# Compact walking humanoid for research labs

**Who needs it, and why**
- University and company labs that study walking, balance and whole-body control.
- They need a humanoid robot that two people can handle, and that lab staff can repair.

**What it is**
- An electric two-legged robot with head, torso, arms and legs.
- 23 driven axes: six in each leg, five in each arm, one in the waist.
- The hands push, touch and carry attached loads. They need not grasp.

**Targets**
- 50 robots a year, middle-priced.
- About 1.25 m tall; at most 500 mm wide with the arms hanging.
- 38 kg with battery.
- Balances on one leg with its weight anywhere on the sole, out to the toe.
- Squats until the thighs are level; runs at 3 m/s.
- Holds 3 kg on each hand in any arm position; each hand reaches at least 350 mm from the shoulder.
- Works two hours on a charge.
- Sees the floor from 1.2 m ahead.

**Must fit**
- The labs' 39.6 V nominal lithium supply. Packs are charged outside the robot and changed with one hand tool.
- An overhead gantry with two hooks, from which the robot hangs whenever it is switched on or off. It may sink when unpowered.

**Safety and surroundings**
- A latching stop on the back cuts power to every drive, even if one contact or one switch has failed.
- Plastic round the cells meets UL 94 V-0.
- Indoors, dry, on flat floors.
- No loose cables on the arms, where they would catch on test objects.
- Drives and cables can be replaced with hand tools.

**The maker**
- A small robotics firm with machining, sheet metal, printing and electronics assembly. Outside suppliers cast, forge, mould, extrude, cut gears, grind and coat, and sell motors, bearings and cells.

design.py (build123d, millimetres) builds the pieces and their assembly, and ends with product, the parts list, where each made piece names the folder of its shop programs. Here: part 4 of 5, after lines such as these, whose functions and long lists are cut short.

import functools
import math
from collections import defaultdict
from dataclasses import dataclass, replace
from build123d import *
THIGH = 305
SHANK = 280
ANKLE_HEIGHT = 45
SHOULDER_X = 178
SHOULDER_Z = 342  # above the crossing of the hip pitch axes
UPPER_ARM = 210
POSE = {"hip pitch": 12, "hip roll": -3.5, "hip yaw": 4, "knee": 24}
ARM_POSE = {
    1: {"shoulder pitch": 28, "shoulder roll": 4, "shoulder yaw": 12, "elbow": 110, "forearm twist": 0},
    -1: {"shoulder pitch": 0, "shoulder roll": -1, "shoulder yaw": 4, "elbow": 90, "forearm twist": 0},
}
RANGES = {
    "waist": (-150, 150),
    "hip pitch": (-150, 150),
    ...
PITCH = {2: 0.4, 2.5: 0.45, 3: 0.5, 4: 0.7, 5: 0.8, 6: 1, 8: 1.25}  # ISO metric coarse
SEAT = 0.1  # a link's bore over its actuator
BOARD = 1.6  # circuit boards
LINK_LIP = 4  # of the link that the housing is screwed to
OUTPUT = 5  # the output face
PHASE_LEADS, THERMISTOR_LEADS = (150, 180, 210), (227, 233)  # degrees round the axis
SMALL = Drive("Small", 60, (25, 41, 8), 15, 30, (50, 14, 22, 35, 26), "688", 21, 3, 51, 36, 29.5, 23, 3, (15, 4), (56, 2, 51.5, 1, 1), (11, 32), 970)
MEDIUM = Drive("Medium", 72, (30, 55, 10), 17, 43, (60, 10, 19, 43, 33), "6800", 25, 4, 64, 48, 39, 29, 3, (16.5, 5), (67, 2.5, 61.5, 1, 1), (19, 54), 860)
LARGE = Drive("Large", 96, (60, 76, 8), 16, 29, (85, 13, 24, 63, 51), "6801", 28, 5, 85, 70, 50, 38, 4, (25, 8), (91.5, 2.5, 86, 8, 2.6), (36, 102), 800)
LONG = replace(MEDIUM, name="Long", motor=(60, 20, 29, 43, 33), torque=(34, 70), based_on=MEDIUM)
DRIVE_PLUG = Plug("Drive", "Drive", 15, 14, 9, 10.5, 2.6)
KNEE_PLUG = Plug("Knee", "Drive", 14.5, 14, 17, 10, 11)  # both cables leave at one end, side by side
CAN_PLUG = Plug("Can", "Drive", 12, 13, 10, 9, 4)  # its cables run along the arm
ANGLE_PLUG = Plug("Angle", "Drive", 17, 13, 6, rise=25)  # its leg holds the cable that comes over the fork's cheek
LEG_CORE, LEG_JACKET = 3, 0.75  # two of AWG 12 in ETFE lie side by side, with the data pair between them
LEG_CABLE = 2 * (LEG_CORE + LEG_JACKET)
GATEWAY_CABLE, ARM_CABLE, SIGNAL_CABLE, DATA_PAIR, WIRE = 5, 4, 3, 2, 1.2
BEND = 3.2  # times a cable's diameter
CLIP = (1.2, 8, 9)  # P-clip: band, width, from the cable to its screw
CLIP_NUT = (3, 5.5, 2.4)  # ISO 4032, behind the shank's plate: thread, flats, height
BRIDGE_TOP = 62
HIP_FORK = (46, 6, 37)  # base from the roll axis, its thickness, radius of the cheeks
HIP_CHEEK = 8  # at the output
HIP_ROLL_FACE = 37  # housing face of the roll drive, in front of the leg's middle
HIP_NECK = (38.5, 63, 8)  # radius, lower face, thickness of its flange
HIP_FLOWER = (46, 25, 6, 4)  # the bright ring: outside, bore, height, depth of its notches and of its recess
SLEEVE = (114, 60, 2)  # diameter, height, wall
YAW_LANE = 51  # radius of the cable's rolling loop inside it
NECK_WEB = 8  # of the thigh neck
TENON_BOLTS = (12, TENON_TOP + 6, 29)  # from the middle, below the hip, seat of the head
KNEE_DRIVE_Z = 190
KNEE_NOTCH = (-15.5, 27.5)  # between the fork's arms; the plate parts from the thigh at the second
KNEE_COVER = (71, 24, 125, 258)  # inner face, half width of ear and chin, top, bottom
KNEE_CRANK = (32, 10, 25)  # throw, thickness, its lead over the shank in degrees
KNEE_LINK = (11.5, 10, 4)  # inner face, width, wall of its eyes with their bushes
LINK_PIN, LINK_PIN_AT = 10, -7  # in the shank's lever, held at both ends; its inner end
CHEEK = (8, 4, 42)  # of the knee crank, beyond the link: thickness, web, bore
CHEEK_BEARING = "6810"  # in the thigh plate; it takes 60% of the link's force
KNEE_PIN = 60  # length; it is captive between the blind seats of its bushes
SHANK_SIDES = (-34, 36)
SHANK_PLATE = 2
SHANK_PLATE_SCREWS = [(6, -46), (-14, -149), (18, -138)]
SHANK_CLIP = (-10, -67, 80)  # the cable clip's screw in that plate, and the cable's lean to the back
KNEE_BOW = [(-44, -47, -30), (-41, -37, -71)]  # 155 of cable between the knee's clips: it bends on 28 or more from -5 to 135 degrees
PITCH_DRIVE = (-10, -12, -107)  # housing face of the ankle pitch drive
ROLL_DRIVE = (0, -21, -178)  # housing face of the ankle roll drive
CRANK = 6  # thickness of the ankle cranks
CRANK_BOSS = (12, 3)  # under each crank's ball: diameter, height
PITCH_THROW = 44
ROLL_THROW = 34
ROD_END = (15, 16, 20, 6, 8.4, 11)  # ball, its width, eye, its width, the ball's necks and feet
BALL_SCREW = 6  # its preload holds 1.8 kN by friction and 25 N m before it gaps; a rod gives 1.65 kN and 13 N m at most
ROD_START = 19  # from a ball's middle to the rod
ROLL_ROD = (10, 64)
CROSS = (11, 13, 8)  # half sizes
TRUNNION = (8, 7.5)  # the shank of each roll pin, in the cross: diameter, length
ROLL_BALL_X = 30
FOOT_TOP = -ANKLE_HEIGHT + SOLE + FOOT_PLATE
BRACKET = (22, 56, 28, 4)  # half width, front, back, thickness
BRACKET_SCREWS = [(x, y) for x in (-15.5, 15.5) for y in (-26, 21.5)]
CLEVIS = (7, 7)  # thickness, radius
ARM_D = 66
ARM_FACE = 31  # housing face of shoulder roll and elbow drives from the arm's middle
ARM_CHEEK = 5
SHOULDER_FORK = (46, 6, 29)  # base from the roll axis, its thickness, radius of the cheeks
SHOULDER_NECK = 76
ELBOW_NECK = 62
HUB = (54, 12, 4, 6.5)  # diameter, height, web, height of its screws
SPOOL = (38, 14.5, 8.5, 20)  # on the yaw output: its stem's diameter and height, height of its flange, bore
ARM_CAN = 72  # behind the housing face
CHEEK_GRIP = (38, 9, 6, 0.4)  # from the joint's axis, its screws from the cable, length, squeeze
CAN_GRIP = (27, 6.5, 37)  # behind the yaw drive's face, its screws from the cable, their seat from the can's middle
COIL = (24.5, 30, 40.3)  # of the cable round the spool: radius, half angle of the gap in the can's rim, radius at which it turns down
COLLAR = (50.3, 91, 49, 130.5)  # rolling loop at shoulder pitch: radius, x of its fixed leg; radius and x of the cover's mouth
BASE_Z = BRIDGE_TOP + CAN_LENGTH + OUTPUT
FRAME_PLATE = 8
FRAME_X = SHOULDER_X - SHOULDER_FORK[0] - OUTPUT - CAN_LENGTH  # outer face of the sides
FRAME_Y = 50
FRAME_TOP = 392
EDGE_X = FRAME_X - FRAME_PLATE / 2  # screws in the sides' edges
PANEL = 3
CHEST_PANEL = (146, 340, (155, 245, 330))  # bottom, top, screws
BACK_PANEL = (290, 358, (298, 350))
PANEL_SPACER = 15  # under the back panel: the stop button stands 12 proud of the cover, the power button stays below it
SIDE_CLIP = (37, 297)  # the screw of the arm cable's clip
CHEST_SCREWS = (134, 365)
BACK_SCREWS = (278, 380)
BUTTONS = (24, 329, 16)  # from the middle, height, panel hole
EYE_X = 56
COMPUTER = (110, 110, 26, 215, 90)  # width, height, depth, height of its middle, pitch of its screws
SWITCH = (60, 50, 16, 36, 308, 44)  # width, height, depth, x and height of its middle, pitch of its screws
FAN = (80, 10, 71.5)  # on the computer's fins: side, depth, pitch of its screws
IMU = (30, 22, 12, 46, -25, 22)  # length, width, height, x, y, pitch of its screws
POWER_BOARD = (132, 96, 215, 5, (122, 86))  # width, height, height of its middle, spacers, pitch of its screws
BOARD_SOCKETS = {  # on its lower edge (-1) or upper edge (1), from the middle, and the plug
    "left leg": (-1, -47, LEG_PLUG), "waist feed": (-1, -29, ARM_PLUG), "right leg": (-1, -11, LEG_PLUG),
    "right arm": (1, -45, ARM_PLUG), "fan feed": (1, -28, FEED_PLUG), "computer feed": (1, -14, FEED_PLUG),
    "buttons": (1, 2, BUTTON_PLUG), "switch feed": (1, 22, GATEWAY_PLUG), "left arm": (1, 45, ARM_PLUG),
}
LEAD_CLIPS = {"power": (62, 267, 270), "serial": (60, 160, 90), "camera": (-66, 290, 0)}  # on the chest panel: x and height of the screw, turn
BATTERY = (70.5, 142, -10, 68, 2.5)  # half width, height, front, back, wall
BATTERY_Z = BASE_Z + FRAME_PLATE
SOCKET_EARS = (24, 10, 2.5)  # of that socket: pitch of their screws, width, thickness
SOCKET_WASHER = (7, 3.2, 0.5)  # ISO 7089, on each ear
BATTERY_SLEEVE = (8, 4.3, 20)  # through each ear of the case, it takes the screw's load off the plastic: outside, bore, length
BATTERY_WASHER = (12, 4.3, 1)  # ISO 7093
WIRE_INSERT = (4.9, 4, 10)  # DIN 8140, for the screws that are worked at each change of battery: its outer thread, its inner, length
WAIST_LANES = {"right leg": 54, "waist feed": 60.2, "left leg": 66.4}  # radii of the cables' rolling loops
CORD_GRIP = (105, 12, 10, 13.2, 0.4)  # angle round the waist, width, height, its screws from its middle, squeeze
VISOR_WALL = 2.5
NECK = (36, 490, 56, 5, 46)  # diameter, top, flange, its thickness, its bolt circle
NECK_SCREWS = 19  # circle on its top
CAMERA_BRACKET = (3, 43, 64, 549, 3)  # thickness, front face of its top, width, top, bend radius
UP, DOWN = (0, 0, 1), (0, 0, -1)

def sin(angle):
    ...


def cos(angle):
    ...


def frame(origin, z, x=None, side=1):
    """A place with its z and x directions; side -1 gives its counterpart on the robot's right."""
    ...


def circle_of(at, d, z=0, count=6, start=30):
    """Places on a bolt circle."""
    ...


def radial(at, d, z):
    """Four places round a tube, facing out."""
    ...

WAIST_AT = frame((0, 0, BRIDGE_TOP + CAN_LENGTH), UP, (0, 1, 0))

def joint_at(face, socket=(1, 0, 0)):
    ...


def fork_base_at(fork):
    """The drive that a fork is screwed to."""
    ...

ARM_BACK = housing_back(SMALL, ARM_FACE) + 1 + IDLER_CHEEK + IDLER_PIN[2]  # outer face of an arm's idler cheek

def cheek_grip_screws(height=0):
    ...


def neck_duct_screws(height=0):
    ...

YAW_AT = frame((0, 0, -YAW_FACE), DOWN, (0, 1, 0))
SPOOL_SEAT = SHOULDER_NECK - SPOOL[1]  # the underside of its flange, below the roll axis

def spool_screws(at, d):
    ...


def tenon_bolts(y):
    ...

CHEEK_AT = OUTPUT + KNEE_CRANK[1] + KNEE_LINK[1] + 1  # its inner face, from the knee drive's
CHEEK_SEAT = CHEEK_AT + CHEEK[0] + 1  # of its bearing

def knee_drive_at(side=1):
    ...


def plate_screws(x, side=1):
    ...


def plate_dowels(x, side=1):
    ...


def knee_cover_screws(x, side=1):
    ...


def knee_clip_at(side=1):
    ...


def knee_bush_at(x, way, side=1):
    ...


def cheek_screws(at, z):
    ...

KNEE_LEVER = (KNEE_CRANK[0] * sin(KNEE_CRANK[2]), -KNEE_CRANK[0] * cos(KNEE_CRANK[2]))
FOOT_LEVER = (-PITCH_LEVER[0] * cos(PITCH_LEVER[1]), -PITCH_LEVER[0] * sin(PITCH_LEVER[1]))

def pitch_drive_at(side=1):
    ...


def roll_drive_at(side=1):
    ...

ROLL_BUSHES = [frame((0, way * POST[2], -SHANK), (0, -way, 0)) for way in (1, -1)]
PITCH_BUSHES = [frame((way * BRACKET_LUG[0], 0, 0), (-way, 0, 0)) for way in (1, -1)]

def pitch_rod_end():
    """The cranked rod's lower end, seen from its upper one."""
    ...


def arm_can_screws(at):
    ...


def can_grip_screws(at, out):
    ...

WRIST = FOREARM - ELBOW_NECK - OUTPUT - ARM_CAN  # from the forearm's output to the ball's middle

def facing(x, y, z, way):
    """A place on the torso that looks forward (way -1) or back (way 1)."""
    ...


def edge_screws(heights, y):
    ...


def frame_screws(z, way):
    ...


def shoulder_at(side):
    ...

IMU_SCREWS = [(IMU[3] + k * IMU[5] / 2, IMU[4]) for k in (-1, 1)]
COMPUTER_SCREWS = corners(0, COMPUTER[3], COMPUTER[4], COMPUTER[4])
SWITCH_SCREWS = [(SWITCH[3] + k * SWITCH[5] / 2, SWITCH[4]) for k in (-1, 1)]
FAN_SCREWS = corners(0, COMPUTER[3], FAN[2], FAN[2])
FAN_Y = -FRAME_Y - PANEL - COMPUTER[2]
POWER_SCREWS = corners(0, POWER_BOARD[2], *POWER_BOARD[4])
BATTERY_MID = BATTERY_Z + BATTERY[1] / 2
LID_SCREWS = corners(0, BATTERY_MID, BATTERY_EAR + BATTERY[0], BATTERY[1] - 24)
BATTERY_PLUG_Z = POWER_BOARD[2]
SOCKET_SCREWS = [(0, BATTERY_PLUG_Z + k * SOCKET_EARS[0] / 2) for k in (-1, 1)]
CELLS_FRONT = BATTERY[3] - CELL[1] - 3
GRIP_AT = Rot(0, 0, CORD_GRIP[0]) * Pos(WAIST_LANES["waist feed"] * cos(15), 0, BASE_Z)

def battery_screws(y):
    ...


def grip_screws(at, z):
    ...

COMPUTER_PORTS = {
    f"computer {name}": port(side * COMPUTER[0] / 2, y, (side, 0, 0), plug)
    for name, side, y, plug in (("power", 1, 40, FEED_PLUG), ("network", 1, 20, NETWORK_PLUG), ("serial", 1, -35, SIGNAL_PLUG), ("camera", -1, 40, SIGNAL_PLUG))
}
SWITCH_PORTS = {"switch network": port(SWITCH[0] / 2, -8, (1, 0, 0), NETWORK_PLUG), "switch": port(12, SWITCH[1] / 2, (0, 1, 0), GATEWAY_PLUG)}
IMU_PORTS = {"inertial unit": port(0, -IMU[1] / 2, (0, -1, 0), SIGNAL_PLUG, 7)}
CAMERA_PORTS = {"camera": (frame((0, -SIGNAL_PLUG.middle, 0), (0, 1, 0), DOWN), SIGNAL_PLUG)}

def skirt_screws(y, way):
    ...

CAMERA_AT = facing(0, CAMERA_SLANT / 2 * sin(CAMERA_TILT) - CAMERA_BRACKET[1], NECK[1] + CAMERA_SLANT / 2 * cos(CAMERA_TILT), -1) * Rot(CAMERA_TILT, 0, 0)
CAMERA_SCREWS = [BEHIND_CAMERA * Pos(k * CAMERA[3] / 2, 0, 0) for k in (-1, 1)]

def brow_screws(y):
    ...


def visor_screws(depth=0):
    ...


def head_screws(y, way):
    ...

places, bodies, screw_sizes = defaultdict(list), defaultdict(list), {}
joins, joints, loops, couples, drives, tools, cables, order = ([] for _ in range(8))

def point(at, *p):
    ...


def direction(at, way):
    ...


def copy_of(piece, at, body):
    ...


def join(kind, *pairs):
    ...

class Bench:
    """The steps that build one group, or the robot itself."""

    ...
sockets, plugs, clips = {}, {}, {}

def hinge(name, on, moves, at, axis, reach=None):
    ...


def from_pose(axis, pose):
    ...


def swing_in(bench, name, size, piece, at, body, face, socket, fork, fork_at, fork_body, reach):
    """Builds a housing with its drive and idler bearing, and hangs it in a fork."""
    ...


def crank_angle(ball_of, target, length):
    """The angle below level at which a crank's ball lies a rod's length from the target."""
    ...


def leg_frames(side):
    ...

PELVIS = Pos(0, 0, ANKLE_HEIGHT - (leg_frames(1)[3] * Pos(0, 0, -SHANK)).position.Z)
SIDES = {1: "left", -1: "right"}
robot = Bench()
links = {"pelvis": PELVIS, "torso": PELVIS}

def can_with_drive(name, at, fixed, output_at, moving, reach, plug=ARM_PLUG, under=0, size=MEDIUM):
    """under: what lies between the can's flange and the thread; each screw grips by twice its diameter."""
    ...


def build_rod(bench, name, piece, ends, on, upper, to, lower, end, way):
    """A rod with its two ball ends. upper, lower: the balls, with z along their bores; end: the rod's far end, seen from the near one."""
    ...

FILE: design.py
def build_shank(side, shank):
    """The shank with its two drives, the ankle and the foot."""
    hand = SIDES[side]
    body, cross_body, foot_body = f"{hand} shank", f"{hand} ankle cross", f"{hand} foot"
    ankle, half = shank * Pos(0, 0, -SHANK), ROD_END[1] / 2
    plumb = direction(shank.inverse(), UP)
    roll, pitch = -side * math.degrees(math.atan2(plumb[0], plumb[2])), math.degrees(math.asin(plumb[1]))  # the sole lies level
    pose = {"ankle roll": roll, "ankle pitch": pitch}

    def cross_at(roll):
        return ankle * Rot(0, -side * roll, 0)

    def foot_at(pitch):
        return cross_at(roll) * Rot(-pitch, 0, 0)

    def pitch_crank(angle):
        return shank * frame(PITCH_DRIVE, (-1, 0, 0), (0, cos(angle), sin(angle)), side)

    def roll_crank(angle):
        return shank * frame(ROLL_DRIVE, (0, -1, 0), (-cos(angle), 0, sin(angle)), side)

    pitch_ball, roll_ball = (Pos(-throw, 0, OUTPUT + CRANK + CRANK_BOSS[1] + half) for throw in (PITCH_THROW, ROLL_THROW))
    on_foot, on_cross = frame((0, *FOOT_LEVER), (side, 0, 0)), frame((ROLL_BALL_X, 0, 0), (1, 0, 0), side=side)
    pitch_end, roll_end = pitch_rod_end(), Vector(0, 0, -ROLL_ROD[1])

    def pitch_angle(pitch):
        return crank_angle(lambda a: pitch_crank(a) * pitch_ball, foot_at(pitch) * on_foot, (pitch_end - Vector(0, 0, 2 * ROD_START)).length)

    def roll_angle(roll):
        return crank_angle(lambda a: roll_crank(a) * roll_ball, cross_at(roll) * on_cross, ROLL_ROD[1] + 2 * ROD_START)

    cross, foot = cross_at(roll), foot_at(pitch)
    links.update({cross_body: cross, foot_body: foot, f"{hand} pitch crank": shank, f"{hand} roll crank": shank})
    bench = Bench(body)
    frame_copy = bench.fit(f"{hand.title()} shank", shank, body)
    for axis, size, at, crank_at, angle_of, sense in (("pitch", MEDIUM, pitch_drive_at, pitch_crank, pitch_angle, 1), ("roll", SMALL, roll_drive_at, roll_crank, roll_angle, 1)):
        now, crank_body = angle_of(pose[f"ankle {axis}"]), f"{hand} {axis} crank"
        ends = [now - angle_of(end) for end in RANGES[f"ankle {axis}"]]
        bench.mount(f"{hand} ankle {axis} crank", size, shank * at(side), body, crank_at(now), crank_body, (side * sense, ends), DRIVE_PLUG)
        bench.on_output(crank_at(now), size, CRANK, bench.fit(f"Ankle {axis} crank", crank_at(now), crank_body), crank_body)
    hinge(f"{hand} ankle roll", body, cross_body, ankle, (0, -side, 0), from_pose("ankle roll", pose))
    hinge(f"{hand} ankle pitch", cross_body, foot_body, cross, (-1, 0, 0), from_pose("ankle pitch", pose))

    for seat in ROLL_BUSHES:
        join("press", (bench.fit("Ankle bush", shank * seat, body, UP, 10), frame_copy))
    cross_copy = bench.fit("Ankle cross", cross, cross_body, DOWN, 40)
    for way in (1, -1):
        at = ankle * frame((0, way * (CROSS[1] - SEAT / 2 - TRUNNION[1]), 0), (0, way, 0))
        join("press", (bench.fit("Ankle trunnion", at, cross_body, UP, 25), cross_copy))
    group = Bench(foot_body)
    plate = group.fit("Foot", foot, foot_body)
    join("glue", (group.fit("Sole", foot * Pos(0, 0, -ANKLE_HEIGHT), foot_body, DOWN), plate))
    bracket = group.fit("Foot bracket", foot, foot_body)
    group.screws(10642, 4, 12, [foot * Pos(x, y, FOOT_TOP + BRACKET[3]) for x, y in BRACKET_SCREWS], foot_body)
    for seat in PITCH_BUSHES:
        join("press", (group.fit("Ankle bush", foot * seat, foot_body, UP, 10), bracket))
    bench.take(group, foot, DOWN)
    join("press", (bench.fit("Ankle pin", cross * frame((0, 0, 0), (side, 0, 0)), cross_body, DOWN, 60), cross_copy))

    upper, lower = pitch_crank(pitch_angle(pitch)) * pitch_ball, foot * on_foot
    build_rod(bench, f"{hand} pitch rod", "Ankle pitch rod", "Pitch rod", f"{hand} pitch crank", upper, foot_body, lower, pitch_end, (0, -0.8, 0.6))
    bench.screws(7380, BALL_SCREW, 25, [upper * Pos(0, 0, half)], f"{hand} pitch crank")
    bench.screws(7380, BALL_SCREW, 30, [foot * frame((half + CLEVIS[0], *FOOT_LEVER), (1, 0, 0))], foot_body)
    upper, lower = roll_crank(roll_angle(roll)) * roll_ball, cross * on_cross
    build_rod(bench, f"{hand} roll rod", "Ankle roll rod", "Rod", f"{hand} roll crank", upper, cross_body, lower, roll_end, (0.6 * side, -0.8, 0))
    bench.screws(7380, BALL_SCREW, 25, [upper * Pos(0, 0, half)], f"{hand} roll crank")
    bench.screws(7380, BALL_SCREW, 25, [lower * Pos(0, 0, half)], cross_body)
    outside = side * (SHANK_SIDES[0] - SHANK_PLATE)
    group, (y, z, lean) = Bench(f"{body} plate"), SHANK_CLIP
    screw = shank * frame((outside, y, z), (-side, 0, 0), (0, cos(lean), sin(lean)))
    group.fit("Shank plate", shank * frame((outside - SHANK_PLATE * (side < 0), 0, 0), (1, 0, 0), (0, 1, 0)), body)
    group.clip(body, LEG_CABLE, screw * Pos(-CLIP[2], 0, 0), body)
    group.fit("Clip nut", screw * Pos(0, 0, -SHANK_PLATE - CLIP_NUT[2]), body, DOWN, 15)
    bench.take(group, shank, (-side, 0, 0), 30)
    bench.screws(7380, 3, 8, [shank * frame((outside, y, z), (-side, 0, 0), (0, 1, 0)) for y, z in SHANK_PLATE_SCREWS], body)
    return bench, frame_copy


def build_leg(side):
    hand = SIDES[side]
    fork, hip, thigh, shank = (PELVIS * at for at in leg_frames(side))
    fork_body, hip_body, thigh_body, shank_body = (f"{hand} {link}" for link in ("hip fork", "hip", "thigh", "shank"))
    links.update({fork_body: fork, hip_body: hip, thigh_body: thigh, shank_body: shank})

    fork_copy = robot.fit("Hip fork", fork, fork_body, (1, 0, 0))
    robot.on_output(fork * fork_base_at(HIP_FORK), LARGE, HIP_FORK[1], fork_copy, fork_body)
    swing_in(robot, f"{hand} hip roll", LONG, "Hip housing", hip, hip_body, HIP_ROLL_FACE, (side, 0, 0), fork_copy, fork, fork_body, (side, from_pose("hip roll", POSE)))
    floor = fork * joint_at(HIP_ROLL_FACE) * Pos(0, 0, OUTPUT + HIP_CHEEK - HIP_FLOWER[3])
    robot.dowel(MEDIUM.dowel, 10, [floor * Pos(MEDIUM.bolts / 2, 0, 0)], fork_body, fork_copy)
    robot.fit("Hip ring", floor, fork_body, UP, 20)
    robot.screws(4762, 4, 12, circle_of(floor, MEDIUM.bolts, HIP_FLOWER[2] - HIP_FLOWER[3]), fork_body)
    robot.fit("Yaw sleeve", hip * Pos(0, 0, -HIP_NECK[1]), hip_body, DOWN)
    can_with_drive(f"{hand} hip yaw", hip * YAW_AT, hip_body, thigh * YAW_AT, thigh_body, (-side, from_pose("hip yaw", POSE)), DRIVE_PLUG, SLEEVE[2])
    robot.on_output(thigh * YAW_AT, MEDIUM, NECK_WEB, robot.fit("Thigh neck", thigh, thigh_body, DOWN), thigh_body)

    # The knee: crank, link and the shank's lever make a parallelogram. The driver keeps the link's force under 5 kN:
    # that gives the full 102 N m from 15 to 115 degrees, and 55 N m at the ends of the range.
    throw, thickness, lead = KNEE_CRANK
    swing, crank_body, link_body = lead + POSE["knee"], f"{hand} knee crank", f"{hand} knee link"
    crank = thigh * frame((-LINK_LIP, 0, -KNEE_DRIVE_Z), (1, 0, 0), (0, -sin(swing), cos(swing)), side)
    link = thigh * frame((side * (KNEE_LINK[0] + KNEE_LINK[1] / 2), throw * sin(swing), -THIGH - throw * cos(swing)), (-1, 0, 0), UP)
    eyes = [link, link * Pos(THIGH - KNEE_DRIVE_Z, 0, 0)]
    lower, shank_copy = build_shank(side, shank)
    group = Bench(link_body)
    link_copy = group.fit("Knee link", link, link_body)
    for bush, eye in zip(("Link bush", "Crank bush"), eyes):
        join("press", (group.fit(bush, eye * Pos(0, 0, -KNEE_LINK[1] / 2), link_body, UP, 30), link_copy))
    lower.take(group, shank, (0, 1, 0))
    for pin, x, place in (("Link pin", LINK_PIN_AT, KNEE_LEVER), ("Knee pin", (sum(KNEE_NOTCH) - KNEE_PIN) / 2, (0, 0))):
        join("press", (lower.fit(pin, shank * frame((x, *place), (1, 0, 0), side=side), shank_body, DOWN, 66), shank_copy))

    bench = Bench(thigh_body)
    thigh_copy = bench.fit(f"{hand.title()} thigh", thigh, thigh_body)
    bench.mount(crank_body, LARGE, thigh * knee_drive_at(side), thigh_body, crank, crank_body, (side, from_pose("knee", POSE)), KNEE_PLUG)
    group = Bench(crank_body)  # the crank takes its pin on the anvil
    crank_copy = group.fit("Knee crank", crank, crank_body)
    join("press", (group.fit("Crank pin", crank * Pos(-throw, 0, OUTPUT + 0.5), crank_body, UP, 30), crank_copy))
    bench.take(group, crank, UP, 80)
    bench.on_output(crank, LARGE, thickness, crank_copy, crank_body, dowel=20)
    join("press", (bench.fit("Knee bush", thigh * knee_bush_at(KNEE_NOTCH[0], 1, side), thigh_body, UP, 15), thigh_copy))
    bench.take(lower, thigh, (side, 0, 0))
    bench.fit("Knee cheek", crank, crank_body, UP, 40)
    bench.screws(4762, 5, 25, cheek_screws(crank, CHEEK_AT + CHEEK[1]), crank_body)
    bench.dowel(3, 10, [thigh * spot for spot in plate_dowels(KNEE_NOTCH[1] + 5, side)], thigh_body, thigh_copy)
    group = Bench(f"{hand} thigh plate")
    plate = group.fit(f"{hand.title()} thigh plate", thigh, thigh_body)
    join("press", (group.fit("Knee bush", thigh * knee_bush_at(KNEE_NOTCH[1], -1, side), thigh_body, UP, 15), plate))
    group.bearing(CHEEK_BEARING, crank * Pos(0, 0, CHEEK_SEAT), thigh_body, crank_body, plate, DOWN)
    bench.take(group, thigh, (side, 0, 0), 30)  # by hand: the cheek's g6 journal slides into the bearing
    bench.screws(4762, 3, 16, [thigh * spot for spot in plate_screws(KNEE_NOTCH[1] + 9, side)], thigh_body)
    bench.fit(f"{hand.title()} knee cover", thigh, thigh_body, (-side, 0, 0), 50)
    bench.screws(10642, 3, 40, [thigh * spot for spot in knee_cover_screws(-KNEE_COVER[0], side)], thigh_body)
    bench.clip(thigh_body, LEG_CABLE, thigh * knee_clip_at(side), thigh_body)
    robot.take(bench, thigh, DOWN, 60)
    robot.screws(4762, 5, 60, [thigh * spot for spot in tenon_bolts(TENON_BOLTS[2])], thigh_body)
    hinge(f"{hand} knee", thigh_body, shank_body, shank, (1, 0, 0), from_pose("knee", POSE))
    hinge(link_body, crank_body, link_body, eyes[1], UP)
    loops.append({"between": [link_body, shank_body], "at": point(link, 0, 0, 0), "axis": direction(link, UP)})

def build_torso():
    def on_torso(spots):
        return [PELVIS * spot for spot in spots]

    group = Bench("frame")
    base = group.fit("Torso base", PELVIS, "torso")
    group.fit_all("Torso side", [PELVIS, PELVIS * Pos(-2 * EDGE_X, 0, 0)], "torso")
    group.fit_all("Wire insert", on_torso(battery_screws(FRAME_Y - WIRE_INSERT[2] - 0.3)), "torso")
    group.screws(4762, 4, 16, on_torso(frame_screws(BASE_Z, -1)), "torso")
    group.fit("Cord grip", PELVIS * GRIP_AT, "torso", DOWN, 20)
    group.screws(10642, 3, 14, grip_screws(PELVIS * GRIP_AT, FRAME_PLATE), "torso")
    group.unit("Inertial unit", PELVIS * Pos(IMU[3], IMU[4], BATTERY_Z), IMU_PORTS, 30)
    group.screws(4762, 3, 10, on_torso(Pos(x, y, BATTERY_Z + 3) for x, y in IMU_SCREWS), "torso")
    robot.take(group, PELVIS)
    robot.on_output(PELVIS * WAIST_AT, MEDIUM, FRAME_PLATE, base, "torso")
    for side, hand in SIDES.items():
        output_at = arm_frames(side)[0] * fork_base_at(SHOULDER_FORK)
        reach = (-side, from_pose("shoulder pitch", ARM_POSE[side]))
        can_with_drive(f"{hand} shoulder pitch", PELVIS * shoulder_at(side), "torso", output_at, f"{hand} shoulder fork", reach, size=LONG)
        outside = frame((FRAME_X, *SIDE_CLIP), (1, 0, 0), (0, -1, 0), side)
        robot.clip(f"{hand} shoulder", ARM_CABLE, PELVIS * outside * Pos(-CLIP[2], 0, 0), "torso")
    top = FRAME_TOP + FRAME_PLATE
    robot.fit("Torso top", PELVIS, "torso")
    robot.screws(4762, 4, 16, on_torso(frame_screws(top, 1)), "torso")
    robot.fit_all("Lifting eye", on_torso(Pos(side * EYE_X, 0, top) for side in SIDES), "torso")

    group, front, spacer = Bench("electronics"), -FRAME_Y - PANEL, POWER_BOARD[3]
    group.fit("Chest panel", PELVIS * facing(0, -FRAME_Y, 0, -1), "torso")
    group.unit("Computer", PELVIS * facing(0, front, COMPUTER[3], -1), COMPUTER_PORTS)
    group.unit("Network switch", PELVIS * facing(SWITCH[3], front, SWITCH[4], -1), SWITCH_PORTS)
    for name, (x, z, turn) in LEAD_CLIPS.items():
        group.clip(name, SIGNAL_CABLE, PELVIS * facing(x, front, z, -1) * Rot(0, 0, turn) * Pos(-CLIP[2], 0, 0), "torso")
    group.screws(7380, 3, 8, on_torso(facing(x, -FRAME_Y, z, 1) for x, z in COMPUTER_SCREWS + SWITCH_SCREWS), "torso")
    group.fit("Fan", PELVIS * facing(0, FAN_Y, COMPUTER[3], -1), "torso")
    group.screws(7380, 3, 14, on_torso(facing(x, FAN_Y - FAN[1], z, -1) for x, z in FAN_SCREWS), "torso")
    group.fit_all("Board spacer", on_torso(facing(x, -FRAME_Y, z, 1) for x, z in POWER_SCREWS + SOCKET_SCREWS), "torso")
    board = group.fit("Power board", PELVIS * facing(0, spacer - FRAME_Y, POWER_BOARD[2], 1), "torso")
    group.screws(7380, 3, 10, on_torso(facing(x, spacer + BOARD - FRAME_Y, z, 1) for x, z in POWER_SCREWS), "torso")
    join("solder", (group.fit("Battery socket", PELVIS * facing(0, spacer + BOARD - FRAME_Y, BATTERY_PLUG_Z, 1), "torso"), board))
    ears = on_torso(facing(x, spacer + BOARD + SOCKET_EARS[2] - FRAME_Y, z, 1) for x, z in SOCKET_SCREWS)
    group.fit_all("Socket washer", ears, "torso")
    group.screws(7380, 3, 12, [at * Pos(0, 0, SOCKET_WASHER[2]) for at in ears], "torso")
    for name, (edge, x, plug) in BOARD_SOCKETS.items():
        mouth = PELVIS * frame((x, spacer + BOARD - FRAME_Y, POWER_BOARD[2] + edge * POWER_BOARD[1] / 2), (0, -1, 0), (0, 0, edge))
        sockets[name] = (mouth, "torso", group.fit(f"{plug.socket} socket", mouth, "torso", DOWN, 20))
        join("solder", (sockets[name][2], board))
        group.plug(name, plug)
    robot.take(group, PELVIS, (0, -1, 0))
    robot.screws(7380, 3, 8, on_torso(edge_screws(CHEST_PANEL[2], front)), "torso")

    group, back = Bench("buttons"), FRAME_Y + PANEL_SPACER
    robot.fit_all("Panel spacer", on_torso(edge_screws(BACK_PANEL[2], FRAME_Y)), "torso")
    group.fit("Back panel", PELVIS * facing(0, back, 0, 1), "torso")
    for side, piece in ((1, "Stop button"), (-1, "Power button")):
        at = PELVIS * facing(side * BUTTONS[0], back + PANEL, BUTTONS[1], 1)
        group.fit(piece, at, "torso")
        group.fit("Button nut", at * Pos(0, 0, -PANEL - 3), "torso", DOWN)
    robot.take(group, PELVIS, (0, 1, 0))
    robot.screws(7380, 3, 25, on_torso(edge_screws(BACK_PANEL[2], back + PANEL)), "torso")

    t, upright = CAMERA_BRACKET[:2]
    robot.fit("Neck", PELVIS, "torso")
    robot.screws(4762, 4, 12, circle_of(PELVIS, NECK[4], top + NECK[3], 4, 0), "torso")
    for hand, insert_at in zip(SIDES.values(), on_torso(skirt_screws(0, 1))):
        group = Bench(f"{hand} chest cover")
        cover = group.fit(f"{hand.title()} chest cover", PELVIS, "torso")
        join("press", (group.fit("Insert", insert_at, "torso", UP, 30), cover))
        robot.take(group, PELVIS, (0, -1, 0))
        robot.fit(f"{hand.title()} back cover", PELVIS, "torso", (0, 1, 0), 120)
    robot.screws(4762, 3, 10, on_torso(edge_screws(CHEST_SCREWS, -FRAME_Y - 4) + edge_screws(BACK_SCREWS, FRAME_Y + 4) + skirt_screws(4, 1)), "torso")

    bracket = robot.fit("Camera bracket", PELVIS, "torso")
    join("press", (robot.fit("Cable bush", PELVIS * Pos(0, 0, NECK[1] + t), "torso"), bracket))  # it springs open in the hole
    robot.screws(7380, 3, 8, circle_of(PELVIS, NECK_SCREWS, NECK[1] + t, 3, 90), "torso")
    robot.unit("Camera", PELVIS * CAMERA_AT, CAMERA_PORTS)
    robot.screws(7380, 3, 6, on_torso(CAMERA_SCREWS), "torso")
    group = Bench("face")
    face = group.fit("Face shell", PELVIS, "torso")
    join("press", *[(insert, face) for insert in group.fit_all("Insert", on_torso(brow_screws(-upright) + head_screws(0, 1)), "torso")])
    join("press", *[(group.fit("Insert", at, "torso", UP, 30), face) for at in on_torso(visor_screws(VISOR_WALL))])
    group.fit("Visor", PELVIS, "torso", (0, -1, 0))
    group.screws(7380, 3, 6, on_torso(visor_screws()), "torso")
    robot.take(group, PELVIS, (0, -1, 0))
    robot.screws(7380, 3, 8, on_torso(brow_screws(t - upright)), "torso")
    robot.fit("Skull shell", PELVIS, "torso", (0, 1, 0), 120)
    robot.screws(4762, 3, 10, on_torso(head_screws(4, 1)), "torso")

    group, (_, _, front, back, wall) = Bench("battery"), BATTERY
    case = group.fit("Battery case", PELVIS, "torso")
    join("press", *[(sleeve, case) for sleeve in group.fit_all("Battery sleeve", on_torso(battery_screws(FRAME_Y)), "torso")])
    join("press", *[(insert, case) for insert in group.fit_all("Insert", on_torso(facing(x, back, z, 1) for x, z in LID_SCREWS), "torso")])
    join("glue", *[(pad, case) for pad in group.fit_all("Cell pad", on_torso(facing(0, front + wall, BATTERY_MID + k * 40, 1) for k in (-1, 1)), "torso", UP, 90)])
    cells = [copy_of("Cell block", PELVIS, "torso"), copy_of("Battery plug", PELVIS * facing(0, CELLS_FRONT, BATTERY_PLUG_Z, -1), "torso")]
    group.put(cells, PELVIS, (0, 1, 0), 110)
    group.fit_all("Battery washer", on_torso(battery_screws(FRAME_Y + BATTERY_SLEEVE[2])), "torso")
    group.screws(7380, 4, 30, on_torso(battery_screws(FRAME_Y + BATTERY_SLEEVE[2] + BATTERY_WASHER[2])), "torso")
    group.fit("Battery lid", PELVIS, "torso", (0, 1, 0))
    group.screws(4762, 3, 10, on_torso(facing(x, back + 4, z, 1) for x, z in LID_SCREWS), "torso")
    robot.take(group, PELVIS, (0, 1, 0), 140)


def arm_frames(side):
    pose = ARM_POSE[side]
    fork = PELVIS * Pos(side * SHOULDER_X, 0, SHOULDER_Z) * Rot(-pose["shoulder pitch"], 0, 0)
    shoulder = fork * Rot(0, -side * pose["shoulder roll"], 0)
    upper = shoulder * Rot(0, 0, side * pose["shoulder yaw"])
    elbow = upper * Pos(0, 0, -UPPER_ARM) * Rot(-pose["elbow"], 0, 0)
    return fork * Rot(0, 90 - 90 * side, 0), shoulder, upper, elbow, elbow * Rot(0, 0, side * pose["forearm twist"])


def build_arm(side):
    hand, pose = SIDES[side], ARM_POSE[side]
    fork, shoulder, upper, elbow, forearm = arm_frames(side)
    names = [f"{hand} {link}" for link in ("shoulder fork", "shoulder", "upper arm", "elbow housing", "forearm")]
    fork_body, shoulder_body, upper_body, elbow_body, forearm_body = names
    links.update(zip(names, (fork, shoulder, upper, elbow, forearm)))

    fork_copy = robot.fit("Shoulder fork", fork, fork_body, (1, 0, 0))
    robot.on_output(fork * fork_base_at(SHOULDER_FORK), MEDIUM, SHOULDER_FORK[1], fork_copy, fork_body)
    swing_in(robot, f"{hand} shoulder roll", SMALL, "Shoulder housing", shoulder, shoulder_body, ARM_FACE, DOWN, fork_copy, fork, fork_body, (side, from_pose("shoulder roll", pose)))
    robot.on_output(fork * joint_at(ARM_FACE), SMALL, ARM_CHEEK, fork_copy, fork_body)

    # The arm is built and covered on a stand beside the shoulder, and then hung by its spool in the shoulder housing
    arm, face = Bench(f"{hand} arm"), (0, 0, -SHOULDER_NECK - OUTPUT)
    yaw_at, output_at = upper * frame(face, UP, (-side, 0, 0)), shoulder * frame(face, UP)
    elbow_fork = links[f"{hand} elbow fork"] = upper * frame((0, 0, -UPPER_ARM), (0, side, 0), DOWN)
    arm.fit("Upper arm can", yaw_at, upper_body)
    arm.mount(f"{hand} shoulder yaw", SMALL, yaw_at, upper_body, output_at, shoulder_body, (side, from_pose("shoulder yaw", pose)), CAN_PLUG, swapped=True)
    arm.on_output(output_at, SMALL, SPOOL[1] + SPOOL[2], arm.fit("Arm spool", output_at, shoulder_body), shoulder_body)
    fork_copy = arm.fit("Elbow fork", elbow_fork, upper_body, (1, 0, 0))
    arm.screws(10642, 3, 8, arm_can_screws(yaw_at), upper_body)
    housing = elbow * Rot(0, 0, 90 * side)
    swing_in(arm, f"{hand} elbow", SMALL, "Elbow housing", housing, elbow_body, ARM_FACE, DOWN, fork_copy, elbow_fork, upper_body, (-side, from_pose("elbow", pose)))
    arm.on_output(elbow_fork * joint_at(ARM_FACE), SMALL, ARM_CHEEK, fork_copy, upper_body)

    # The twist drive stands on the elbow housing and turns the wrist, so no cable crosses its joint
    group, face = Bench(f"{hand} forearm can"), frame((0, 0, -ELBOW_NECK - ARM_CAN), DOWN, (-side, 0, 0))
    at, output_at = elbow * face, forearm * face
    group.fit("Arm can", at, elbow_body)
    group.mount(f"{hand} forearm twist", SMALL, at, elbow_body, output_at, forearm_body, (-side, from_pose("forearm twist", pose)), CAN_PLUG)
    group.on_output(output_at, SMALL, HUB[2], group.fit("Arm hub", output_at, forearm_body), forearm_body)
    arm.take(group, at, UP, 40)
    arm.screws(10642, 3, 8, arm_can_screws(at), elbow_body)
    wrist_at = output_at * Pos(0, 0, OUTPUT)
    wrist = arm.fit("Wrist", wrist_at, forearm_body)
    arm.screws(10642, 4, 12, radial(wrist_at, ARM_D - 0.6, HUB[3]), forearm_body)
    ball = arm.fit("Hand", wrist_at * Pos(0, 0, WRIST), forearm_body)
    join("glue", (ball, wrist))
    arm.cover("Upper arm cover", elbow_fork, upper_body, cheek_grip_screws)
    arm.screws(4762, 3, 8, can_grip_screws(yaw_at, CAN_GRIP[2]), upper_body)
    arm.cover("Forearm duct", housing, elbow_body, neck_duct_screws)

    robot.take(arm, yaw_at, DOWN, 40)
    robot.screws(10642, 4, 12, spool_screws(shoulder, ARM_D - 0.6), shoulder_body)
    robot.cover("Shoulder fork cover", fork, fork_body, cheek_grip_screws)
    robot.cover("Shoulder duct", shoulder, shoulder_body, neck_duct_screws)
    tools.append({"on": ball, "at": point(wrist_at, 0, 0, WRIST), "payload_kg": 3})


def copies(piece, shape):
    return [at * shape for at in places[piece]]


SWEEP = 0.45  # of its shorter run, the bend of a hanging loop


def cable(d, *corners, finish="black rubber"):
    """A cable along straight runs between corners (body, point), bent round each; its cores are drawn as one."""
    spots = [Vector(corner[1]) for corner in corners]
    runs = [b - a for a, b in zip(spots, spots[1:])]
    ways = [run.normalized() for run in runs]
    turns = [math.tan(math.radians(coming.get_angle(going) / 2)) for coming, going in zip(ways, ways[1:])]
    reaches = [max(BEND * d * turn, sum(corner[2:]) * min(a.length, b.length)) for corner, turn, a, b in zip(corners[1:], turns, runs, runs[1:])]
    shares = [run.length / max(run.length, a + b) for run, a, b in zip(runs, [0, *reaches], [*reaches, 0])]  # two bends share a short run
    through = [(corners[0][0], spots[0], ways[0])]
    for k, ((body, *_), at, coming, going) in enumerate(zip(corners[1:], spots[1:], ways, ways[1:])):
        reach = reaches[k] * min(shares[k : k + 2])
        if (at - coming * reach - through[-1][1]).length > 1:
            through.append((body, at - coming * reach, coming))
        if reach > 0.5:
            through.append((body, at + going * reach, going))
    if (spots[-1] - through[-1][1]).length < 1:
        through.pop()
    through.append((corners[-1][0], spots[-1], ways[-1]))
    cables.append({"d": d, "finish": finish, "through": [[body, [round(v, 2) for v in at], [round(v, 4) for v in way]] for body, at, way in through]})


def on(body, *spots, side=1):
    """Corners in a link's own frame."""
    return [(body, point(links[body], side * x, y, z)) for x, y, z in spots]


def hanging(body, *spots, side=1):
    """Corners of a free loop."""
    return [(*corner, SWEEP) for corner in on(body, *spots, side=side)]


def about(body, r, z, *angles, side=1):
    """Corners round a link's z axis."""
    return on(body, *[(r * cos(a), r * sin(a), z) for a in angles], side=side)


def wound(body, r, *stations, side=1):
    """Corners (angle, height) of a coil round a link's z axis."""
    return hanging(body, *[(r * cos(a), r * sin(a), z) for a, z in stations], side=side)


def along_y(at, link, way, side):
    """1 if a place's y looks the given way in a link's frame, else -1."""
    return math.copysign(1, Vector(direction(at, (0, 1, 0))).dot(Vector(direction(links[link], (side * way[0], *way[1:])))))


def leaving(name, link, way, run, side=1, out=None, lane=0):
    """From that end of a drive's plug which looks the given way, straight on to the first corner."""
    (mouth, body, _), plug = sockets[name], plugs[name]
    end = along_y(mouth, link, way, side)
    return [(body, point(mouth, out or plug.cable, end * (plug.width / 2 + reach), plug.middle + lane)) for reach in (0, run)]


def entering(*where, **more):
    return leaving(*where, **more)[::-1]


def straight_out(name, run):
    """From the back of a plug."""
    (mouth, body, _), plug = sockets[name], plugs[name]
    return [(body, point(mouth, plug.length + reach, 0, plug.middle)) for reach in (0, run)]


def straight_in(name, run):
    return straight_out(name, run)[::-1]


def clipped(name, way, before, after, side=1):
    """The corners before and after a clip that the cable passes the given way."""
    at, body = clips[name]
    return [(body, point(at, 0, along_y(at, body, way, side) * reach, 0)) for reach in (-before, after)]


def waist_loop(name, d, run, last):
    """From the power board down through the torso's base and the cord grip, into a rolling loop round the waist's can."""
    r, angle, high = WAIST_LANES[name], CORD_GRIP[0], BASE_Z - d / 2
    low = max(high - 2 * BEND * d, BRIDGE_TOP + d / 2)
    start = straight_out(name, run) + about("torso", r, high, 215, 180, 150)
    gripped = about("torso", r, high + CORD_GRIP[4] / 2, angle + 15, angle - 15)
    return start + gripped + about("torso", r, high, 60, 35, 10, -20, -56) + about("pelvis", r, low, -56, *range(-20, last, 25)), low


def leg_cables(side):
    hand = SIDES[side]
    hip, thigh, shank = (f"{hand} {link}" for link in ("hip", "thigh", "shank"))
    pitch, roll, yaw, knee = (f"{hand} {axis}" for axis in ("hip pitch", "hip roll", "hip yaw", "knee crank"))
    ankle_pitch, ankle_roll, back, outward, inward = f"{hand} ankle pitch crank", f"{hand} ankle roll crank", (0, 1, 0), (1, 0, 0), (-1, 0, 0)
    loop, _ = waist_loop(f"{hand} leg", LEG_CABLE, 10, 31 if side > 0 else 81)
    cable(LEG_CABLE, *loop, *entering(pitch, "pelvis", UP, 65))
    cable(
        LEG_CABLE, *leaving(pitch, "pelvis", DOWN, 36), *clipped(hip, outward, 9, 24, side), *hanging("pelvis", (70, 108, -88), side=side),
        *hanging(hip, (-34, 138, 16), (-4, 84, 76), side=side), *entering(roll, hip, UP, 54),
    )
    cable(LEG_CABLE, *leaving(roll, hip, DOWN, 22), *entering(yaw, hip, outward, 23, side))
    high, low, lane = -73.5, -119, LEG_CABLE / 2 + 0.1
    through_sleeve = wound(hip, YAW_LANE + 0.2, (140, -60), (150, -66), (160, -70.5), (170, high), (180, high), (190, high), side=side)
    cable(
        LEG_CABLE, *leaving(yaw, hip, inward, 21, side), *through_sleeve, *about(hip, YAW_LANE, high, 215, 240, 274, side=side),
        *about(thigh, YAW_LANE, low, 270, 236, 206, 176, 148, side=side), *on(thigh, (-10, 52, -130), (-5, 87, -132), side=side),
        *entering(knee, thigh, back, 82, lane=lane),
    )
    # Past the knee in one bow along its inner side, clear of the fold and of the ankle's crank
    cable(
        LEG_CABLE, *leaving(knee, thigh, back, 54, lane=-lane), *on(thigh, (-54, 66, -246), side=side),
        *clipped(thigh, DOWN, 13, 10, side), *hanging(shank, *KNEE_BOW, side=side), *clipped(shank, back, 6, 34, side),
        *entering(ankle_roll, shank, inward, 42, side),
    )
    for k, (d, out, finish) in enumerate(((LEG_CORE, 9.2, "#b3201c plastic"), (LEG_CORE, 12.5, "black rubber"), (DATA_PAIR, 6.4, "black rubber"))):
        bows = ((67, -30, -82), (65, 8, -124)), ((62, -38, -94), (60, 12, -114)), ((57, -26, -78), (56, 10, -134))
        loop = on(shank, *bows[k], (42, 37, ROLL_DRIVE[2] + SMALL.d / 2 + out), side=side)
        start = leaving(ankle_pitch, shank, (0, -1, 0), 4 + out, out=out)
        cable(d, *start, *loop, *entering(ankle_roll, shank, outward, 12, side, out), finish=finish)


def round_shoulder(body, x, *angles, side):
    """Corners of the rolling loop in a shoulder's collar; the angles count from the back upward."""
    return [(body, point(PELVIS, side * x, COLLAR[0] * cos(a), SHOULDER_Z + COLLAR[0] * sin(a))) for a in angles]


def at_plug(name, *spots):
    """Corners in the frame of a drive's socket."""
    mouth, body, _ = sockets[name]
    return [(body, point(mouth, *spot)) for spot in spots]


def over_axis(fork, body, name):
    """From a fork's grip over the joint's axis into the angle plug's leg. Its bow makes it as long as the straight joint needs."""
    lane, (mouth, housing_body, _) = ARM_BACK + ARM_CABLE / 2, sockets[name]
    axis, legs = Vector(point(links[fork], 0, lane, 0)), [Vector(direction(links[fork], (-1, 0, 0))), Vector(direction(mouth, (1, 0, 0)))]
    flare, halves = 0.3 * (180 - legs[0].get_angle(legs[1])), []
    for owner, leg, other in zip((body, housing_body), legs, legs[::-1]):
        start, out = axis + leg * (CHEEK_GRIP[0] - 7), (leg * leg.dot(other) - other).normalized()
        halves.append([(owner, start), (owner, start + (out * sin(flare) - leg * cos(flare)) * 20)])
    end = at_plug(name, (ANGLE_PLUG.length - ANGLE_PLUG.thickness, 0, SMALL.length - ARM_FACE - lane))
    return [(body, point(links[fork], -CHEEK_GRIP[0], lane, 0)), *halves[0], *halves[1][::-1], *end]


def arm_cables(side):
    """One loom, held on both sides of each joint: a rolling loop at shoulder pitch, a bow over the axis at roll and elbow, a coil at yaw."""
    hand, swing = SIDES[side], -ARM_POSE[side]["shoulder pitch"]
    fork, shoulder, upper = (f"{hand} {link}" for link in ("shoulder fork", "shoulder", "upper arm"))
    pitch, roll, yaw, elbow, twist = (f"{hand} {axis}" for axis in ("shoulder pitch", "shoulder roll", "shoulder yaw", "elbow", "forearm twist"))
    r, lane = ARM_CABLE / 2, ARM_BACK + ARM_CABLE / 2
    cable(ARM_CABLE, *straight_out(f"{hand} arm", 7), *entering(pitch, "torso", (0, -1, 0), 16))

    fixed, moving, turn = COLLAR[1], COLLAR[1] + 2 * BEND * ARM_CABLE, 130 + swing / 2
    through_window = on("torso", (67, 22, 280), (82, 18, 265), (82, 16, 242), side=side)
    cable(
        ARM_CABLE, *leaving(pitch, "torso", (0, 1, 0), 18), *through_window, *clipped(shoulder, UP, 55, 10), *round_shoulder("torso", fixed, -12, 15, 40, 65, turn - 35, turn, side=side),
        *round_shoulder(fork, moving, turn, turn - 35, swing + 75, swing + 50, swing + 25, side=side), *on(fork, (moving - SHOULDER_X, lane, 0)), *over_axis(fork, fork, roll),
    )

    # Its 2.6 turns wind 140 degrees tighter before they meet the spool, and as far open before they meet the skirt
    radius, _, way_out = COIL
    back, top, bottom = SMALL.length - ARM_FACE - ANGLE_PLUG.middle, -SPOOL_SEAT - r - 0.3, LINK_LIP - OUTPUT - SHOULDER_NECK + r + 0.2
    down = on(shoulder, (-3, back, 1 - SMALL.d / 2 - ANGLE_PLUG.length), (-3, back, top), side=side)
    stations = [(55 - 30 * k, top + (bottom - top) * k / 30) for k in range(31)]
    coil = wound(shoulder, radius / cos(15), *stations[:15], side=side) + wound(upper, radius / cos(15), *stations[15:-1], side=side)
    coil += wound(upper, radius + 3, stations[-1], side=side)
    face, gripped = -SHOULDER_NECK - OUTPUT, ARM_D / 2 + r
    lanes = [(way_out, bottom), (way_out, face - 9.5), (gripped, face + 6 - CAN_GRIP[0]), (gripped, face - 8 - CAN_GRIP[0])]
    out, front, rear = CAN_PLUG.cable, CAN_PLUG.sunk, CAN_PLUG.sunk - CAN_PLUG.thickness
    cable(ARM_CABLE, *down, *coil, *on(upper, *[(-x, 0, z) for x, z in lanes], side=side), *at_plug(yaw, (out, 0, front + 5), (out, 0, front)))

    cable(ARM_CABLE, *at_plug(yaw, (out, 0, rear), (out, 0, rear - 4.4)), *on(upper, (-lane, 0, 53 - UPPER_ARM), side=side), *over_axis(f"{hand} elbow fork", upper, elbow))
    level = SMALL.length - ARM_FACE - (SMALL.d / 2 - 1 + out)
    cable(ARM_CABLE, *at_plug(elbow, (ANGLE_PLUG.length, 1.5, level), (ANGLE_PLUG.length + 7, 1.5, level)), *at_plug(twist, (out, 1.5, rear - 7), (out, 1.5, rear)))


def torso_cables():
    loop, low = waist_loop("waist feed", ARM_CABLE, 11, 60)
    cable(ARM_CABLE, *loop, *on("pelvis", (0, 57, low)), *straight_in("waist", 13))
    feed = straight_out("computer feed", 11) + on("torso", (BOARD_SOCKETS["computer feed"][1], -62, 284), (6, -62, 276))
    cable(SIGNAL_CABLE, *feed, *clipped("power", (1, 0, 0), 8, 18), *straight_in("computer power", 15))
    cable(GATEWAY_CABLE, *straight_out("switch feed", 87), *straight_in("switch", 17))
    cable(SIGNAL_CABLE, *straight_out("switch network", 12), *straight_in("computer network", 23), finish="#2a5caa plastic")
    cable(SIGNAL_CABLE, *straight_out("inertial unit", 10), *clipped("serial", (1, 0, 0), 14, 8), *on("torso", (82, -60, 151)), *straight_in("computer serial", 17))
    up_the_neck = on("torso", (-75, -60, 350), (-50, -56, 350), (0, 0, 368))
    cable(SIGNAL_CABLE, *straight_out("computer camera", 10), *clipped("camera", UP, 8, 8), *up_the_neck, *straight_in("camera", 29))
    for lane, finish in ((-0.7, "#b3201c plastic"), (0.7, "black rubber")):
        feed = [(body, (x + lane, y, z)) for body, (x, y, z) in straight_out("fan feed", 11)]
        x, y = BOARD_SOCKETS["fan feed"][1] + lane, FAN_Y - FAN[1] / 2
        cable(WIRE, *feed, *on("torso", (x, y, 284), (x, y, COMPUTER[3] + FAN[0] / 2)), finish=finish)
    x, z, y = BUTTONS[0], BUTTONS[1], FRAME_Y + PANEL_SPACER + PANEL - 28
    cable(SIGNAL_CABLE, *straight_out("buttons", 56), *on("torso", (-x - 3, y - 30, z), (-x - 3, y, z)))
    cable(SIGNAL_CABLE, *on("torso", (3 - x, y, z), (3 - x, y - 14, z), (x, y - 14, z), (x, y, z)))


def motor_leads(size, at, body):
    """Three phase wires and the two of the winding's thermistor, from the windings' end to the driver board."""
    for d, circle, angles in ((WIRE, size.phases, PHASE_LEADS), (WIRE / 2, size.sensor, THERMISTOR_LEADS)):
        for spot in (at * Rot(0, 0, angle) * Pos(circle / 2, 0, 0) for angle in angles):
            cable(d, (body, point(spot, 0, 0, -size.coil_at - size.motor[2])), (body, point(spot, 0, 0, -size.board_at)), finish="copper")


def build_harness():
    torso_cables()
    for side in SIDES:
        leg_cables(side)
        arm_cables(side)


def show():

    def leg(hand, pitch=0, knee=0, roll=0, yaw=0, ankle=0, edge=0):
        axes = ("hip pitch", "knee crank", "hip roll", "hip yaw", "ankle pitch crank", "ankle roll crank")
        return {f"{hand} {axis}": value for axis, value in zip(axes, (pitch, knee, roll, yaw, ankle, edge))}

    def arm(hand, pitch=0, elbow=0, roll=0, yaw=0, twist=0):
        axes = ("shoulder pitch", "elbow", "shoulder roll", "shoulder yaw", "forearm twist")
        return {f"{hand} {axis}": value for axis, value in zip(axes, (pitch, elbow, roll, yaw, twist))}

    stand = leg("left") | leg("right")
    poses = [
        (0.6, leg("left", 40, 65, ankle=12) | arm("left", -45, -25, 8) | arm("right", 35, 0, 12) | {"waist": 10}),
        (0.5, leg("left", 32, 45, 18, 25, -12, 14)),
        (0.5, stand | arm("left", -15, -20, 8) | arm("right", 5, 0, 12) | {"waist": 0}),
        (0.6, leg("right", 40, 65, ankle=12) | arm("left", 10, -20, 8) | arm("right", -20, 0, 14) | {"waist": -10}),
        (0.5, leg("right", 32, 45, 18, 25, -12, 14)),
        (0.5, stand | arm("left", -15, -20, 8) | arm("right", 5, 0, 14) | {"waist": 0}),
        (0.8, arm("left", 25, -20, 45, 40, -60) | arm("right", 20, 0, 75, 70, 60) | {"waist": 35}),
        (0.4, arm("left", 25, -60, 45, 40, 60) | arm("right", 20, -45, 75, 70, -60)),
        (0.7, arm("left", 25, -20, 45, 10, -60) | arm("right", 20, 5, 75, 70, 60) | {"waist": -35}),
        (0.9, arm("left") | arm("right") | {"waist": 0}),
    ]
    return [{"move": move, "seconds": seconds} for seconds, move in poses]


# ================================================================ Pieces
ALLOY, STRONG, SHEET_ALLOY, STEEL = "aluminium 6061-T6", "aluminium 7075-T6", "aluminium 5052-H32", "alloy steel 42CrMo4"
STAINLESS = "stainless steel 304"
BLACK, BRIGHT, PAINT = "#232427 anodised", "aluminium", "#1f2022 plastic"
pieces = {}


def made(material, finish, *names, **more):
    for name in names:
        pieces[name] = {"folder": name.lower().replace(" ", "_"), "material": material, "finish": finish, **more}


def bought(name, sold_as, material=None, finish=None, grams=None, **more):
    facts = {"bought": sold_as, "material": material, "finish": finish, "grams": grams, **more}
    pieces[name] = {key: value for key, value in facts.items() if value}


def thread(d, at, depth, male=False, pitch=None):
    """A thread that runs down from a place."""
    return {"male": male, "d": d, "pitch": pitch or PITCH[d], "from": point(at, 0, 0, 0), "to": point(at, 0, 0, -depth)}
